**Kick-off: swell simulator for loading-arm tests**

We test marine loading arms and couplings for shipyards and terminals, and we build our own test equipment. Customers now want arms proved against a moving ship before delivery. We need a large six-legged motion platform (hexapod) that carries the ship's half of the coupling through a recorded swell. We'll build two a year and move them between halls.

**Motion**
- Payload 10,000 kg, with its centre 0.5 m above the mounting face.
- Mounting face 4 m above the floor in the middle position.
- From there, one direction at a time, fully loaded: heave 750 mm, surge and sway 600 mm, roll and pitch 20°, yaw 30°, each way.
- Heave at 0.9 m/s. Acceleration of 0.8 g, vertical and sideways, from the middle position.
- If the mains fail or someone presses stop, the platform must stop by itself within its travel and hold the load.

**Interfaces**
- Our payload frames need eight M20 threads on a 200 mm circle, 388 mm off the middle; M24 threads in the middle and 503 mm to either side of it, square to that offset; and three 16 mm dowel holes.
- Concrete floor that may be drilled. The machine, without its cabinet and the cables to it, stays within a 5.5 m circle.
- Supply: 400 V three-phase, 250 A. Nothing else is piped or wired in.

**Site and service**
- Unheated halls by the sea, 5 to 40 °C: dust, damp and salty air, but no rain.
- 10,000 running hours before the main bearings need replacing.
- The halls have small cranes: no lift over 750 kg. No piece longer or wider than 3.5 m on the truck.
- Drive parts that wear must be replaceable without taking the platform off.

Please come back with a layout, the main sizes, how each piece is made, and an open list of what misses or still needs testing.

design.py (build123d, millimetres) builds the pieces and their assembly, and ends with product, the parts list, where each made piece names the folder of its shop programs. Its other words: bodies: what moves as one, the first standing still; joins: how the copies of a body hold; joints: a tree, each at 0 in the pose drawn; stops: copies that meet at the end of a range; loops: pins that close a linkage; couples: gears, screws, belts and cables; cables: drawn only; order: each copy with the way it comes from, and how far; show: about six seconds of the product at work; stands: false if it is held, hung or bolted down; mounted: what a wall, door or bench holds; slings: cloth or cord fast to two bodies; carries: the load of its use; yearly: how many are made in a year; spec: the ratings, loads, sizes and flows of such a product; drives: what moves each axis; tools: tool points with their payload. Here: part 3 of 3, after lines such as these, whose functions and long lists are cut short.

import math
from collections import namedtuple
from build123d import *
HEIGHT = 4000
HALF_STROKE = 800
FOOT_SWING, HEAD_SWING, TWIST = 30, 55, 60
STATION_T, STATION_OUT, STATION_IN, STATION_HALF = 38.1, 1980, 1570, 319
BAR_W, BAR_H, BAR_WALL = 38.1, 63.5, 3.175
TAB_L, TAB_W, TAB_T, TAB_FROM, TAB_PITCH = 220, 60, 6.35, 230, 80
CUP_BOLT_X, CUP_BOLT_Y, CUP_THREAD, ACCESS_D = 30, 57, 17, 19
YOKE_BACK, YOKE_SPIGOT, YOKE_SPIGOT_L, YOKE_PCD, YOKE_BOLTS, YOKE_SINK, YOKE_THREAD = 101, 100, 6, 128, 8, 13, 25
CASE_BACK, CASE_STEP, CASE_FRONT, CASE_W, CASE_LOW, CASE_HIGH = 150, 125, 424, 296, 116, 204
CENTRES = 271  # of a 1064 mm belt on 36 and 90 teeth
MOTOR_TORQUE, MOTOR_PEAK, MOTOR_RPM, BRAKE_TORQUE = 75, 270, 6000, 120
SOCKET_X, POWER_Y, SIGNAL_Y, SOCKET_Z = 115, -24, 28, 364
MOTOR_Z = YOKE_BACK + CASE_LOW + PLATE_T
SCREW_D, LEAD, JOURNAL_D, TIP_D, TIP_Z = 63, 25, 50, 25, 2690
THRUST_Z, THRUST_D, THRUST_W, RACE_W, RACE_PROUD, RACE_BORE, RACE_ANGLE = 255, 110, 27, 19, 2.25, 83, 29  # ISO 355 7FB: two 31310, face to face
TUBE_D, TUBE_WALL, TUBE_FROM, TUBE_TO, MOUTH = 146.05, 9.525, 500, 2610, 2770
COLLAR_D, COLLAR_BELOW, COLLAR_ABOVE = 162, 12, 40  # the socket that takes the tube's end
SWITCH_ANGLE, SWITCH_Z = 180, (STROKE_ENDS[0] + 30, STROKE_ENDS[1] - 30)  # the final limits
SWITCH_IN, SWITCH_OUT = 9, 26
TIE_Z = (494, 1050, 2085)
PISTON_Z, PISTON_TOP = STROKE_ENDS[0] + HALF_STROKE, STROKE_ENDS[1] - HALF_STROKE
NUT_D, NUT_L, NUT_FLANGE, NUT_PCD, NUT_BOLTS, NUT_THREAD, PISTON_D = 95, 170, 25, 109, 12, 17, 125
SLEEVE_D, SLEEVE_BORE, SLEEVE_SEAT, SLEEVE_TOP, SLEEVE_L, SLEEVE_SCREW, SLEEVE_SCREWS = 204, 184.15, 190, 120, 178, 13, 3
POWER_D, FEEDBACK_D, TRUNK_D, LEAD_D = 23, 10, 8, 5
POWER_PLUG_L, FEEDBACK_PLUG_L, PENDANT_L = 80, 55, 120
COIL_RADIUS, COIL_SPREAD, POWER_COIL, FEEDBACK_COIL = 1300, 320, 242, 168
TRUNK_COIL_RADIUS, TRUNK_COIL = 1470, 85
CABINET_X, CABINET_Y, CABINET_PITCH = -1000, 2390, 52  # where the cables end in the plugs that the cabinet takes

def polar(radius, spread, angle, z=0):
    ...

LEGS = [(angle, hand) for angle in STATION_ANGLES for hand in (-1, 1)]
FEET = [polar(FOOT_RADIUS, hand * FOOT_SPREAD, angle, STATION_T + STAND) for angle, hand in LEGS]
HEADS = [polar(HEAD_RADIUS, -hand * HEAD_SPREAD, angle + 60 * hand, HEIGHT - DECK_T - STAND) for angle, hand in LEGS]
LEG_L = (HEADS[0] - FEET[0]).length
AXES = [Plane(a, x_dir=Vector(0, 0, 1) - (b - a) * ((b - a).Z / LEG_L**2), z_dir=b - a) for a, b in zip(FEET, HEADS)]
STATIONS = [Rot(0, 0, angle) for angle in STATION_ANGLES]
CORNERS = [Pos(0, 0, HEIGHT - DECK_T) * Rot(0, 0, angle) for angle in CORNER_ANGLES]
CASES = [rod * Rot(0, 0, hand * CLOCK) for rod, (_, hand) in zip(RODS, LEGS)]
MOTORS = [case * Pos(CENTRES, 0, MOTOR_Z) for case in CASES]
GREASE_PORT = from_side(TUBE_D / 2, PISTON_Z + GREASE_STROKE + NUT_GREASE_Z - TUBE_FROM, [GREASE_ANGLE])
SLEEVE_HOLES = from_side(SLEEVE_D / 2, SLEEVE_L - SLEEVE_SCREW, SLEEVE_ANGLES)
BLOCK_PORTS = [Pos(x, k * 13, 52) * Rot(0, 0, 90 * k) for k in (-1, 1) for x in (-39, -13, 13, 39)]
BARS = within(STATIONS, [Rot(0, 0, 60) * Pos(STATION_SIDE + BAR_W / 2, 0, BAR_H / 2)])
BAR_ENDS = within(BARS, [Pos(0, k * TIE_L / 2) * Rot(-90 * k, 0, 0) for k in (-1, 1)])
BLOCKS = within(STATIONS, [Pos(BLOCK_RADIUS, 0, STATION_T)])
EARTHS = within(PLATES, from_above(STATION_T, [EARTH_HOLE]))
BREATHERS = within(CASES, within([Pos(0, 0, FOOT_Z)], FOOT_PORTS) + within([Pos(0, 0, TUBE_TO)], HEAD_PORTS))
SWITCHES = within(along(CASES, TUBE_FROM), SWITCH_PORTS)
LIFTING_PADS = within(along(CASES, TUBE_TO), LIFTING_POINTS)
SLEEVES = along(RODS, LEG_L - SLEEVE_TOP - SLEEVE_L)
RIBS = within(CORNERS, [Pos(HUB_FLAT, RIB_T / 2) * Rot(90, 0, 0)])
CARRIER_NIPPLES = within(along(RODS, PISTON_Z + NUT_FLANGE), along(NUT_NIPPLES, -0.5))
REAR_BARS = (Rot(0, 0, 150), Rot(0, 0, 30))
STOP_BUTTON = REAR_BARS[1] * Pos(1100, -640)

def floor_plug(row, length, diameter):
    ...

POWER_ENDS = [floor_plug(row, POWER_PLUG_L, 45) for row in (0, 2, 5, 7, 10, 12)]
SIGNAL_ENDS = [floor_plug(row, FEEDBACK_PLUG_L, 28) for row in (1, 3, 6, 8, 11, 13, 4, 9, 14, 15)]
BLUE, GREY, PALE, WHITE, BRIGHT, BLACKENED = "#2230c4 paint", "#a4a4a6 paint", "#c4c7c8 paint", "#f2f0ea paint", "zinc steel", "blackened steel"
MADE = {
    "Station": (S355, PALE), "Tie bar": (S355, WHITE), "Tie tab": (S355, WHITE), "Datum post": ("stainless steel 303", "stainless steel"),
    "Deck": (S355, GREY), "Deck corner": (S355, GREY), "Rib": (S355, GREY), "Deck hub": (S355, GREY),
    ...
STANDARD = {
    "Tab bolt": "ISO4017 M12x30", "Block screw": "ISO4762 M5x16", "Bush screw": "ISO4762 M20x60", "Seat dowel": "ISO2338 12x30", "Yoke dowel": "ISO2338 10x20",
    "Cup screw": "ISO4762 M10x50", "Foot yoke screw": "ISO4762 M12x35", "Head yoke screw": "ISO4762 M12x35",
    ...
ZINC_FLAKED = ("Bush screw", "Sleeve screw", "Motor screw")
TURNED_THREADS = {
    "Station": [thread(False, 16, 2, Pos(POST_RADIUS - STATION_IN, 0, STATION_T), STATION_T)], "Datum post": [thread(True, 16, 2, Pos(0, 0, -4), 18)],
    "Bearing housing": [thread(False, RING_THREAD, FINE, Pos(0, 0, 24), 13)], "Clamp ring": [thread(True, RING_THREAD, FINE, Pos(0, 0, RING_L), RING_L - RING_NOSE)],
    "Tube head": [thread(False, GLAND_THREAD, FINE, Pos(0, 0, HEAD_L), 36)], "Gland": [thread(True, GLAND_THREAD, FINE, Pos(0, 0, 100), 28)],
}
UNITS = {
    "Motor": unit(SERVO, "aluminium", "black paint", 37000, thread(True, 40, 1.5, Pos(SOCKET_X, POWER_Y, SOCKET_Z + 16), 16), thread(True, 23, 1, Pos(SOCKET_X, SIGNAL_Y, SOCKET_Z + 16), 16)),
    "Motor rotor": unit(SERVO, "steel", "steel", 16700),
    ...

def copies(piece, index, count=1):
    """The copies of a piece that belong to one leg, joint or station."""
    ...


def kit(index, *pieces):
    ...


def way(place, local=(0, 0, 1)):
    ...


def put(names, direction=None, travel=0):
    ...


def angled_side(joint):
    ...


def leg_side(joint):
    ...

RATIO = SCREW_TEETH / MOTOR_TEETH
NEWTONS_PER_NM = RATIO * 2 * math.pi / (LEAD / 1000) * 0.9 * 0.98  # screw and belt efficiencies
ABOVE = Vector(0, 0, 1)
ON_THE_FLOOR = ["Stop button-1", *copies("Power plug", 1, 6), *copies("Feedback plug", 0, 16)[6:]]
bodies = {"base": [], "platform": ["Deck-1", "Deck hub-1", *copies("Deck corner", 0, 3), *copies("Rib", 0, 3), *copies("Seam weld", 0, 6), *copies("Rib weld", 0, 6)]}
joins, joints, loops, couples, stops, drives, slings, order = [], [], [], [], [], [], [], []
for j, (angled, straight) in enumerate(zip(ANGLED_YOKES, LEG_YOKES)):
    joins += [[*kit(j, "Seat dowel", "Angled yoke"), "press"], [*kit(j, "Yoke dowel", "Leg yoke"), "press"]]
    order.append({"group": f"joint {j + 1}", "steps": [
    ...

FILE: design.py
for i, (axis, case) in enumerate(zip(AXES, CASES)):
    n, up, out = i + 1, axis.z_dir, way(case, (1, 0, 0))
    foot_cross, tube, screw, rotor, rod, head_cross = (f"{name} {n}" for name in ("foot cross", "tube", "screw", "rotor", "rod", "head cross"))
    low_buffer, top_buffer, ring_lock, gland_lock = kit(i, "Foot buffer", "Buffer", ("Set screw", 2))
    thrust_nipple, gland_nipple = copies("Grease nipple", 6 + i, 2)
    inners, outers = copies("Thrust bearing inner", i, 2), copies("Thrust bearing outer", i, 2)
    bodies["base"] += angled_side(i)
    bodies["platform"] += angled_side(i + 6)
    bodies[foot_cross], bodies[head_cross] = kit(i, "Cross", "Grease nipple"), kit(i + 6, "Cross", "Grease nipple")
    bodies[tube] = leg_side(i) + outers + [thrust_nipple, gland_nipple] + kit(
        i, "Foot boot", "Drive case", "Case floor", ("Foot yoke screw", 8), ("Floor screw", 6), "Cover gasket", "Belt cover", "Sight plug", ("Cover screw", 8), ("Eye bolt", 2),
        "Motor plate", ("Plate bolt", 4), "Tension bar", ("Bar screw", 2), ("Draw bolt", 2), "Motor", ("Motor screw", 4), "Power plug", "Feedback plug",
        ("Belt", 2), "Shaft seal", "Bearing housing", "Clamp ring", ("Housing screw", 8), "Tube flange", ("Flange screw", 4), "Tube foot", "Tube", "Tube head", "Gland", "Gland bush",
        "Rod seal", "Wiper", "Buffer", "Foot buffer", ("Breather", 8), ("Limit switch", 4), ("Switch plug", 4), "Foot tie", ("Cable tie", 2), "Tip bearing outer", "Tip slider", "Bore circlip",
        "Glide ring", ("Head weld", 2), "Grease plug", ("Set screw", 2), ("Lifting pad plug", 2))
    bodies[screw] = inners + kit(i, "Ball screw", "Screw pulley", "Screw taper bush", "Screw key", "Locknut", "Seal sleeve", "Tip bearing inner", "Circlip")
    bodies[rotor] = kit(i, "Motor rotor", "Motor key", "Motor pulley", "Motor taper bush")
    bodies[rod] = leg_side(i + 6) + kit(
        i, "Ball nut", ("Nut screw", NUT_BOLTS), "Nut carrier", ("Guide band", 2), ("Nut nipple", 2), "Rod", "Rod plug", "Rod flange", ("Plug screw", 4),
        ("Head yoke screw", 8), "Sleeve", ("Sleeve screw", SLEEVE_SCREWS), "Head boot")

    # MAG welds, made before plating and painting: the tube's on an expanding mandrel that lines up its bores, the rod's in a jig that clocks the carrier's nipples to the plug's holes.
    # The tube flange has its fillet on top, clear of its seat. Fillet beads are left undrawn
    joins += [[*kit(i, a, b), "weld"] for a, b in (("Tube flange", "Tube foot"), ("Tube foot", "Tube"), ("Tube", "Tube head"), ("Nut carrier", "Rod"), ("Rod", "Rod plug"))]
    joins += [[bead, side, "weld"] for bead in copies("Head weld", i, 2) for side in kit(i, "Tube", "Tube head")]
    joins += [[*kit(i, "Motor taper bush", "Motor rotor"), "clamp"], [*kit(i, "Screw taper bush", "Ball screw"), "clamp"]]
    joins += [[*kit(i, a, b), "press"] for a, b in (("Gland bush", "Gland"), ("Wiper", "Gland"), ("Shaft seal", "Bearing housing"), ("Tip bearing inner", "Ball screw"), ("Tip bearing outer", "Tip slider"))]
    joins += [[inner, f"Ball screw-{n}", "press"] for inner in inners] + [[*kit(i, "Motor key", "Motor rotor"), "press"], [*kit(i, "Screw key", "Ball screw"), "press"]]
    joins += [[low_buffer, f"Tube foot-{n}", "glue"], [top_buffer, f"Gland-{n}", "glue"], [f"Foot tie-{n}", f"Tube foot-{n}", "tie"]]
    joins += [[tie, f"Tube-{n}", "tie"] for tie in copies("Cable tie", i, 2)]
    # Each boot's other cuff is clamped on its angled yoke; a boot folds with its joint and stops nothing
    joins += [[*kit(i, "Foot boot", "Leg yoke"), "clamp"], [*kit(i, "Head boot", "Rod flange"), "clamp"]]
    slings += [[f"Foot boot-{n}", "base", tube], [f"Head boot-{n}", rod, "platform"]]

    # The rod has no key: it twists with the ball nut on the screw, and the controller allows for the small change of length.
    # The universal joints and the twist have no stops: their ranges hold for one axis at a time, and the controller keeps within them
    joints += [
        {"name": f"foot pitch {n}", "type": "hinge", "on": "base", "moves": foot_cross, "at": FEET[i], "axis": axis.y_dir, "range": [-FOOT_SWING, FOOT_SWING]},
        {"name": f"foot roll {n}", "type": "hinge", "on": foot_cross, "moves": tube, "at": FEET[i], "axis": axis.x_dir, "range": [-FOOT_SWING, FOOT_SWING]},
        {"name": f"leg {n}", "type": "turn-slide", "on": tube, "moves": rod, "at": FEET[i] + up * PISTON_TOP, "axis": up, "range": {"slide": [-HALF_STROKE, HALF_STROKE], "turn": [-TWIST, TWIST]}},
        {"name": f"screw {n}", "type": "hinge", "on": tube, "moves": screw, "at": FEET[i] + up * (THRUST_Z + THRUST_W), "axis": up},
        {"name": f"motor {n}", "type": "hinge", "on": tube, "moves": rotor, "at": MOTORS[i].position, "axis": up},
        {"name": f"head roll {n}", "type": "hinge", "on": rod, "moves": head_cross, "at": HEADS[i], "axis": axis.x_dir, "range": [-HEAD_SWING, HEAD_SWING]}]
    if i == 0:
        joints.append({"name": "head pitch 1", "type": "hinge", "on": head_cross, "moves": "platform", "at": HEADS[i], "axis": axis.y_dir, "range": [-HEAD_SWING, HEAD_SWING]})
    else:  # the same hinge with the same range closes the loop: one pin for each of its two trunnions
        loops += [{"between": [head_cross, "platform"], "at": HEADS[i] + axis.y_dir * (k * CUP_BOLT_Y), "axis": axis.y_dir} for k in (-1, 1)]
    # The motor turns the screw and the screw pushes the nut; the couples run the other way, and leave the twist out
    couples += [
        {"follows": f"screw {n}", "drive": f"leg {n}.slide", "ratio": -360 / LEAD, "between": kit(i, "Ball screw", "Ball nut"), "unit": True},
        *[{"follows": f"motor {n}", "drive": f"screw {n}", "ratio": RATIO, "between": kit(i, "Motor pulley", "Screw pulley"), "belt": belt} for belt in copies("Belt", i, 2)]]
    stops += [{"joint": f"leg {n}.slide", "at": -HALF_STROKE, "between": [f"Ball nut-{n}", low_buffer]}, {"joint": f"leg {n}.slide", "at": HALF_STROKE, "between": [f"Nut carrier-{n}", top_buffer]}]
    drives.append({"joint": f"leg {n}.slide", "by": kit(i, "Motor", "Motor rotor"), "brake": True,
                   "rated": round(MOTOR_TORQUE * NEWTONS_PER_NM), "peak": round(MOTOR_PEAK * NEWTONS_PER_NM), "speed": int(MOTOR_RPM / 60 / RATIO * LEAD)})

    order += [
        {"group": f"barrel {n}", "steps": [
            put(kit(i, "Tube foot")), put(kit(i, "Tube flange"), -up, 40), put(kit(i, "Tube"), up, 50), put(kit(i, "Tube head"), up, 20),
            *[put([bead], way(case, (0, k, 0)), 90) for bead, k in zip(copies("Head weld", i, 2), (1, -1))], put([low_buffer], up, 2300)]},
        {"group": f"ram {n}", "steps": [
            put(kit(i, "Rod")), put(kit(i, "Nut carrier"), -up, 40), put(kit(i, "Rod plug"), up, 30),
            *[put([f"Nut nipple-{k + 1}"], way(CARRIER_NIPPLES[k]), 15) for k in (2 * i, 2 * i + 1)], {"put": copies("Guide band", i, 2), "in_place": "opened"}]},
        {"group": f"steady {n}", "steps": [
            put(kit(i, "Tip slider")), put(kit(i, "Tip bearing inner", "Tip bearing outer"), -up, 30), put(kit(i, "Bore circlip"), -up, 15), {"put": kit(i, "Glide ring"), "in_place": "opened"}]},
        {"group": f"spindle {n}", "steps": [
            put(kit(i, "Ball screw", "Ball nut")), put([f"@steady {n}"], up, 40), put(kit(i, "Circlip"), up, 15), put([f"@ram {n}"], up, 1350), put(copies("Nut screw", i, NUT_BOLTS), -up, 50)]},
        {"group": f"gland {n}", "steps": [put(kit(i, "Gland")), put(kit(i, "Gland bush"), -up, 90), put(kit(i, "Rod seal"), up, 40), put(kit(i, "Wiper"), up, 20), put([top_buffer], -up, 20)]},
        {"group": f"thrust set {n}", "steps": [
            put(kit(i, "Bearing housing")), *[put([inner, outer], up, 90) for inner, outer in zip(inners, outers)], put(kit(i, "Clamp ring"), up, 40),
            put(kit(i, "Shaft seal"), -up, 20), put([thrust_nipple], -out, 15)]},
        {"group": f"motor set {n}", "steps": [
            put(kit(i, "Motor", "Motor rotor")), put(kit(i, "Motor plate"), -up, 100), put(copies("Motor screw", i, 4), up, 470), put(kit(i, "Motor key"), out, 20),
            put(kit(i, "Motor pulley", "Motor taper bush"), -up, 60)]},
        {"group": f"foot {n}", "steps": [
            put(kit(i, "Case floor")), put([f"@fork {n}"], -up, 30), put(copies("Foot yoke screw", i, YOKE_BOLTS), -up, 110), put([f"@joint {n}"], -up, 40), put(copies("Cup screw", 12 + i, 4), -up, 230)]},
        {"group": f"skirt {n}", "steps": [
            put(kit(i, "Sleeve")), put(kit(i, "Rod flange"), up, 40), *[put([name], way(SLEEVES[i] * hole), 25) for name, hole in zip(copies("Sleeve screw", i, SLEEVE_SCREWS), SLEEVE_HOLES)]]},
        {"group": f"leg {n}", "steps": [
            put([f"@barrel {n}"]), put([f"@spindle {n}"], up, 2650), put([f"@gland {n}"], up, 1100), put([f"@thrust set {n}"], -up, 200), put(copies("Flange screw", i, 4), up, 60),
            put(kit(i, "Seal sleeve"), -up, 110), put(kit(i, "Locknut"), -up, 90), put(kit(i, "Screw key"), out, 20),
            put(kit(i, "Drive case"), -up, 170), put(copies("Housing screw", i, 8), up, 60), put(copies("Eye bolt", i, 2), -out, 30),
            put(kit(i, "Screw pulley", "Screw taper bush"), -up, 130), put([f"@motor set {n}"], up, 110), {"put": copies("Belt", i, 2), "in_place": "wound"},
            put(kit(i, "Tension bar"), up, 20), put(copies("Bar screw", i, 2), up, 40), put(copies("Draw bolt", i, 2), out, 50),
            put(copies("Plate bolt", i, 4), up, 50),
            put([f"@skirt {n}"], up, 170), put(copies("Plug screw", i, 4), up, 90), put([f"@fork {n + 6}"], up, 30), put(copies("Head yoke screw", i, YOKE_BOLTS), up, 110),
            put([f"@joint {n + 6}"], up, 40), put(copies("Cup screw", 18 + i, 4), up, 230), put(kit(i, "Head boot"), up, 330),
            put([ring_lock], way(case, (0, 1, 0)), 70), put([gland_lock], -out, 15), put([gland_nipple], out, 15), put(kit(i, "Grease plug"), way(case * GREASE_PORT[0]), 15),
            *[put([f"Breather-{k + 1}"], way(BREATHERS[k]), 15) for k in range(8 * i, 8 * n)],
            *[put([f"{piece}-{k + 1}"], way(SWITCHES[k]), 20) for k in range(4 * i, 4 * n) for piece in ("Limit switch", "Switch plug")],
            {"put": kit(i, "Foot tie", ("Cable tie", 2)), "in_place": "tied"}]}]

# The top plate's butt welds are laid from both sides in turn, to full depth, with the corners pinned to a jig by their bores; the ribs' fillets have legs of 12.
# It is then stress-relieved, the weld toes at both ends of each rib are hammer-peened, and the joint centres are measured for the controller. Under 10 t the rib roots bear 51 MPa from a foot 1 m wide, 76 MPa from a point in the middle and 121 MPa from the bolt ring.
for s in range(3):
    pair, tabs = (2 * s, 2 * s + 1), [f"Tie tab-{2 * s + 2}", f"Tie tab-{(2 * s + 2) % 6 + 1}"]
    joins += [[tab, f"Tie bar-{s + 1}", "weld"] for tab in tabs] + [[cap, f"Tie bar-{s + 1}", "press"] for cap in copies("Bar cap", s, 2)]
    joins += [[f"Deck corner-{s + 1}", "Deck-1", "weld"], [f"Rib-{s + 1}", "Deck-1", "weld"], [f"Rib-{s + 1}", "Deck hub-1", "weld"], [*kit(s, "Rib", "Deck corner"), "weld"]]
    joins += [[bead, side, "weld"] for bead in copies("Seam weld", s, 2) for side in ("Deck-1", f"Deck corner-{s + 1}")]
    joins += [[bead, side, "weld"] for bead in copies("Rib weld", s, 2) for side in ("Deck hub-1", f"Rib-{s + 1}")]
    order += [
        {"group": f"tie {s + 1}", "steps": [put(kit(s, "Tie bar")), put(tabs, -way(BARS[s], (1, 0, 0)), 20), *[put([f"Bar cap-{k + 1}"], way(BAR_ENDS[k]), 25) for k in pair]]},
        {"group": f"station {s + 1}", "steps": [
            put(kit(s, "Station")), put(kit(s, "Datum post", "Junction block", "Earth terminal"), ABOVE, 40), put(copies("Block screw", s, 2), ABOVE, 60), put(copies("Switch plug", 3 + s, 8), ABOVE, 20),
            *[put([f"@foot {k + 1}"], ABOVE, 40) for k in pair], put(copies("Yoke bush", s, 2), -ABOVE, 60), put(copies("Bush screw", s, 2), -ABOVE, 100)]}]

joins.append(["Deck hub-1", "Deck-1", "weld"])
order += [
    {"group": "spider", "steps": [
        put(["Deck hub-1"]), *[put(kit(s, "Rib"), way(CORNERS[s], (1, 0, 0)), 20) for s in range(3)],
        *[put([bead], way(rib) * k, 40) for s, rib in enumerate(RIBS) for bead, k in zip(copies("Rib weld", s, 2), (-1, 1))]]},
    {"group": "top plate", "steps": [
        put(["Deck-1"]), *[put(kit(s, "Deck corner"), way(CORNERS[s], (1, 0, 0)), 20) for s in range(3)],
        put(copies("Seam weld", 0, 6)[::2], -ABOVE, 20), put(copies("Seam weld", 0, 6)[1::2], ABOVE, 20), put(["@spider"], -ABOVE, 20)]},
    *[put([f"@station {s + 1}"], ABOVE, 100) for s in range(3)],
    *[put([f"@tie {s + 1}"], way(BARS[s], (1, 0, 0)), 100) for s in range(3)],
    put(copies("Tab bolt", 0, 18), ABOVE, 40), *[put([name], ABOVE, 80) for name in copies("Anchor", 0, 24)]]
# A leg is craned with its rod run in and a second pair of the eye bolts, from another leg's case, in the lifting pads of its head; eye bolts and plugs go in without thread locker.
# It is carried level on all four eyes, which straddle its centre of mass, and then hangs upright from the pads under a 600 mm spreader. The case's eyes never lift a leg alone.
for i, axis in enumerate(AXES):  # each leg is craned onto its case floor on the anchored base, and propped until the top plate is on
    down, screws = -axis.z_dir, copies("Floor screw", i, 6)
    order += [
        {"put": [f"@leg {i + 1}"], "path": [axis.z_dir * 120, way(STATIONS[i // 2], (1500, 0, 600))]},
        {"put": screws[:2], "path": [down * 80, way(STATIONS[i // 2], (-500, 0, 0))]}, put(screws[2:], down, 50),
        put(kit(i, "Cover gasket"), down, 20), put(kit(i, "Belt cover"), down, 20), put(copies("Cover screw", i, 8), down, 30), put(kit(i, "Sight plug"), down, 15),
        {"put": kit(i, "Foot boot"), "in_place": "opened"}, *[put([f"Lifting pad plug-{k + 1}"], way(LIFTING_PADS[k]), 20) for k in (2 * i, 2 * i + 1)]]
order += [
    put(["@top plate"], ABOVE, 220), put(copies("Yoke bush", 1, 6), ABOVE, 60), put(copies("Bush screw", 1, 6), ABOVE, 100),
    *[put(kit(i, "Power plug", "Feedback plug"), -axis.z_dir, 25) for i, axis in enumerate(AXES)], put(ON_THE_FLOOR, ABOVE, 50)]


def pose(seconds, shift=(0, 0, 0), turn=(0, 0, 0)):
    """The six strokes that shift the plate, and turn it about the middle of its payload face."""
    move = Pos(0, 0, HEIGHT) * Pos(*shift) * Rot(*turn) * Pos(0, 0, -HEIGHT)
    return {"move": {f"leg {i + 1}.slide": round(((move * Pos(head)).position - foot).length - LEG_L) for i, (foot, head) in enumerate(zip(FEET, HEADS))}, "seconds": seconds}


# ---- Cables. The cabinet takes 400 V three-phase at 250 A, and is left out; every cable but the stations' earth leads ends in a keyed plug for it.
# 650 V DC bus, from the cabinet's isolator, 250 A fuses, mains filter, 160 kW regenerative infeed and capacitor bank. The infeed returns the 95 kW of a loaded down stroke to the mains;
#   if the mains fail, a chopper burns it in a braking resistor, 300 kW for 2 s. Six servo drives, 70 A each and 240 A for a second, each with its own fuse and overload trip.
#   Motor n, 60 A at its standstill torque: drive n, by the orange cable (three phases and earth of 16 mm2, and a pair) and M40 plugs.
# Earth, from the cabinet's bar: each motor and its leg by the orange cable; each station by a green and yellow lead of 16 mm2 to its own terminal.
# 24 V DC, from the cabinet's supply, 20 A, with a 4 A breaker for each line:
#   brake n, 2 A: the safe brake output of drive n, by a pair in the orange cable;
#   encoder and winding probe n, 0.2 A: the feedback input of drive n, by the green cable and M23 plugs;
#   four switches a leg, 20 mA each: the safety controller's inputs, by M12 leads, the station's junction block and its black trunk lead.
#     While the piston covers a speed check, its speed toward that end must stay under a ramp that falls to creep speed; a leg that is faster, or that reaches a final limit
#     when it isn't being parked, stops all six;
#   stop chain, two channels in series: the stop buttons on the operator's desk and the cabinet's door and the switch on the fence's gate, which stand outside the machine's sweep
#     and are left out with the cabinet, and the pendant's stop button, by its own lead. Each stops all six drives, drops their brakes and opens the mains contactor.
#     The pendant is carried by whoever sets up inside the fence: with the gate open the legs only creep, and only while its second button is held.
def cable(diameter, finish, on_leg, on_base, body="base"):
    """A cable through points; it runs level at its crests and where it lies."""
    stops_at = [(body, point) for point in on_leg] + [("base", point) for point in on_base]
    chords = [(b - a).normalized() for (_, a), (_, b) in zip(stops_at, stops_at[1:])]
    through = []
    for (name, point), before, after in zip(stops_at, chords[:1] + chords, chords + chords[-1:]):
        heading = before + after
        through.append([name, point, Vector(heading.X, heading.Y, heading.Z * (before.Z * after.Z > 0)).normalized()])
    return {"d": diameter, "finish": finish, "through": through}


def points_in(frame, points):
    return [(frame * Pos(*point)).position for point in points]


def coil(hand, radius, diameter, leaves):
    """Two layers of three turns on the floor, in a station's frame, from 60 degrees to the angle at which the cable leaves."""
    points = []
    for angle in range(60, 5 * 360 + leaves + 1, 60):
        turns = (angle - 60) / 360
        x, y, _ = polar(radius - 1.15 * diameter * (2.5 - abs(turns - 2.5)), 0, angle)
        points.append((COIL_RADIUS + x, hand * (COIL_SPREAD + y), diameter / 2 + 1 + POWER_D * min(max(turns - 2, 0), 1.6)))
    return points


def floor_run(station, lane, diameter, plug, plug_length):
    """Along a rear tie bar, over the rear station's corner and out to a plug; lanes lie side by side, stations one on another."""
    left, right = REAR_BARS
    layer = (0, 2, 1)[station] * (POWER_D + 1)
    line = [points_in(left, [(1165, 250), (1190, -250), (1190, -700)]),
            points_in(right, [(1180, -250), (1200, 200), (1100, 560)]) + [Vector(300, 930), Vector(-330, 930)] + points_in(left, [(1190, -720, layer)]),
            []][station]
    line += points_in(left, [(1205, -1070, BAR_H + 1 + layer), (1265, -1320, BAR_H + 1 + layer), (1290, -1560, BAR_H + 1 + layer)]) + [Vector(-330, 2230, layer), Vector(-540, CABINET_Y, layer)]
    run = []
    for before, point, after in zip(line[:1] + line, line, line[1:] + line[-1:]):
        run.append(point + ABOVE.cross(after - before).normalized() * ((POWER_D + FEEDBACK_D) / 2 * (2 - lane)) + ABOVE * (diameter / 2 + 1))
    return run + points_in(plug, [(0, 0, -plug_length - 60), (0, 0, 3 - plug_length)])


def across(hand, z, station):
    """From one coil round the inner side of the other, in a station's frame."""
    return [(1010, hand * 330, z)] + [(1270, hand * 620, z + POWER_D)] * (station == 2)


cables = []
for i, ((_, hand), case) in enumerate(zip(LEGS, CASES)):
    s, tube = i // 2, f"tube {i + 1}"
    exit_hand = (-1, 1, 1)[s]
    leaves = 180 if hand != exit_hand else 300 if s == 2 else 60
    for k, (diameter, finish, y, length, radius, end) in enumerate((
            (POWER_D, "#f29a1e rubber", POWER_Y, POWER_PLUG_L, POWER_COIL, POWER_ENDS[i]), (FEEDBACK_D, "#6fbf3a rubber", SIGNAL_Y, FEEDBACK_PLUG_L, FEEDBACK_COIL, SIGNAL_ENDS[i]))):
        x, z, lies, apart = CENTRES + SOCKET_X, MOTOR_Z + SOCKET_Z - length, diameter / 2 + 1, 16 * k
        slack = [(2300 - 50 * k, hand * 250, 400), (2210 - 50 * k, hand * (320 + apart), 60), (1990, hand * (345 + apart), BAR_H + lies), (1880, hand * (350 + apart), BAR_H + lies),
                 (1760, hand * (352 + apart), STATION_T + TAB_T + lies), (1565, hand * (420 + apart), STATION_T + TAB_T + lies)]
        on_floor = points_in(STATIONS[s], slack + coil(hand, radius, diameter, leaves) + across(exit_hand, lies, s) * (hand != exit_hand))
        cables.append(cable(diameter, finish, points_in(case, [(x, y, z), (x, y, z - 25), (x + 80, y, z - 190)]), on_floor + floor_run(s, 2 * (i % 2) + k, diameter, end, length), tube))

    # The leads of the lower limit, upper limit, lower and upper speed check lie side by side under the ties, and pass either side of the lower limit.
    wall, collar, back = -TUBE_D / 2 - LEAD_D / 2 - 1, -COLLAR_D / 2 - LEAD_D / 2 - 1, -CASE_BACK - 10
    for switch, port, lane in zip(SWITCHES[4 * i:], BLOCK_PORTS[2 * hand + 2:], (-0.5, 1.5, -1.5, 0.5)):
        y = lane * LEAD_D
        route = [(wall, y, z + k) for z in TIE_Z[:0:-1] for k in (60, -50)] * (lane > 0) + [(wall, y + math.copysign(20, y), SWITCH_Z[0] + 10)] * (lane != -0.5)
        route += [(collar, y, TIE_Z[0] + k) for k in (20, 4, -12)] + [(-118, y, 400), (back, y, 310), (back, y, 170)]
        on_leg = points_in(switch, [(x, 0, SWITCH_OUT + 9) for x in (36, 44)]) + points_in(case, route)
        on_base = points_in(STATIONS[s], [(1560, hand * 190 + y, 130)]) + points_in(BLOCKS[s] * port, [(55, 0, 9), (36, 0, 9)])
        cables.append(cable(LEAD_D, "black rubber", on_leg, on_base, tube))

for s, hand in enumerate((-1, 1, 1)):
    spare = [polar(TRUNK_COIL, 0, angle, 40 - angle / 45) + Vector(TRUNK_COIL_RADIUS, 0) for angle in range(60, 3 * 360 + 121, 60)]
    start = points_in(BLOCKS[s], [(-70, 16, 28), (-110, 16, 28)]) + points_in(STATIONS[s], [*spare, (1330, 10, 5), (1150, 0, 5), *across(hand, 5, s)])
    cables.append(cable(TRUNK_D, "black rubber", [], start + floor_run(s, 4, TRUNK_D, SIGNAL_ENDS[6 + s], FEEDBACK_PLUG_L)))
    start = points_in(EARTHS[s], [(-32, 0, 4.7), (-60, 0, 4.7)]) + points_in(STATIONS[s], [(1420, -14, 5), (1130, -14, 5), *across(hand, 5 + TRUNK_D, s)])
    cables.append(cable(TRUNK_D, "#b9c832 rubber", [], start + floor_run(s, -1, TRUNK_D, floor_plug(-1 - s / 2, 0, TRUNK_D), 0)))  # its ring lug for the cabinet is left undrawn
cables.append(cable(TRUNK_D, "black rubber", [], points_in(STOP_BUTTON, [(0, PENDANT_L / 2 + y, 16) for y in (20, 74)]) + floor_run(1, 5, TRUNK_D, SIGNAL_ENDS[9], FEEDBACK_PLUG_L)))

product = {
    "name": "Six-leg electric swell simulator",
    "yearly": 2,
    "pieces": {
        **{name: {"folder": name.lower().replace(" ", "_"), "material": material, "finish": finish, "threads": TURNED_THREADS.get(name, [])} for name, (material, finish) in MADE.items()},
        **{name: {"bought": standard, **({"finish": BRIGHT} if name in ZINC_FLAKED else {})} for name, standard in STANDARD.items()}, **UNITS},
    "bodies": bodies, "joins": joins, "joints": joints, "loops": loops, "couples": couples, "stops": stops, "drives": drives, "slings": slings, "cables": cables, "order": order,
    "tools": [{"on": "Deck-1", "at": [0, 0, HEIGHT], "payload_kg": 10000}],
    "show": [pose(0.9, (0, 0, -600)), pose(1.4, (450, 0, 0), (0, -20, 0)), pose(1.4, (0, 0, 650)), pose(1.3, (0, -450, 0), (-20, 0, 0)), pose(0.8, (0, 0, 0), (0, 0, 30)), pose(0.7)],
    "stands": False, "mounted": copies("Anchor", 0, 24) + copies("Station", 0, 3),
    "carries": [{"on": ["Deck-1"], "newtons": 98100}],  # the payload's own foot spreads it over the deck
    "spec": {"grams": 3800000, "size": [None, None, HEIGHT], "volts": 400},
}
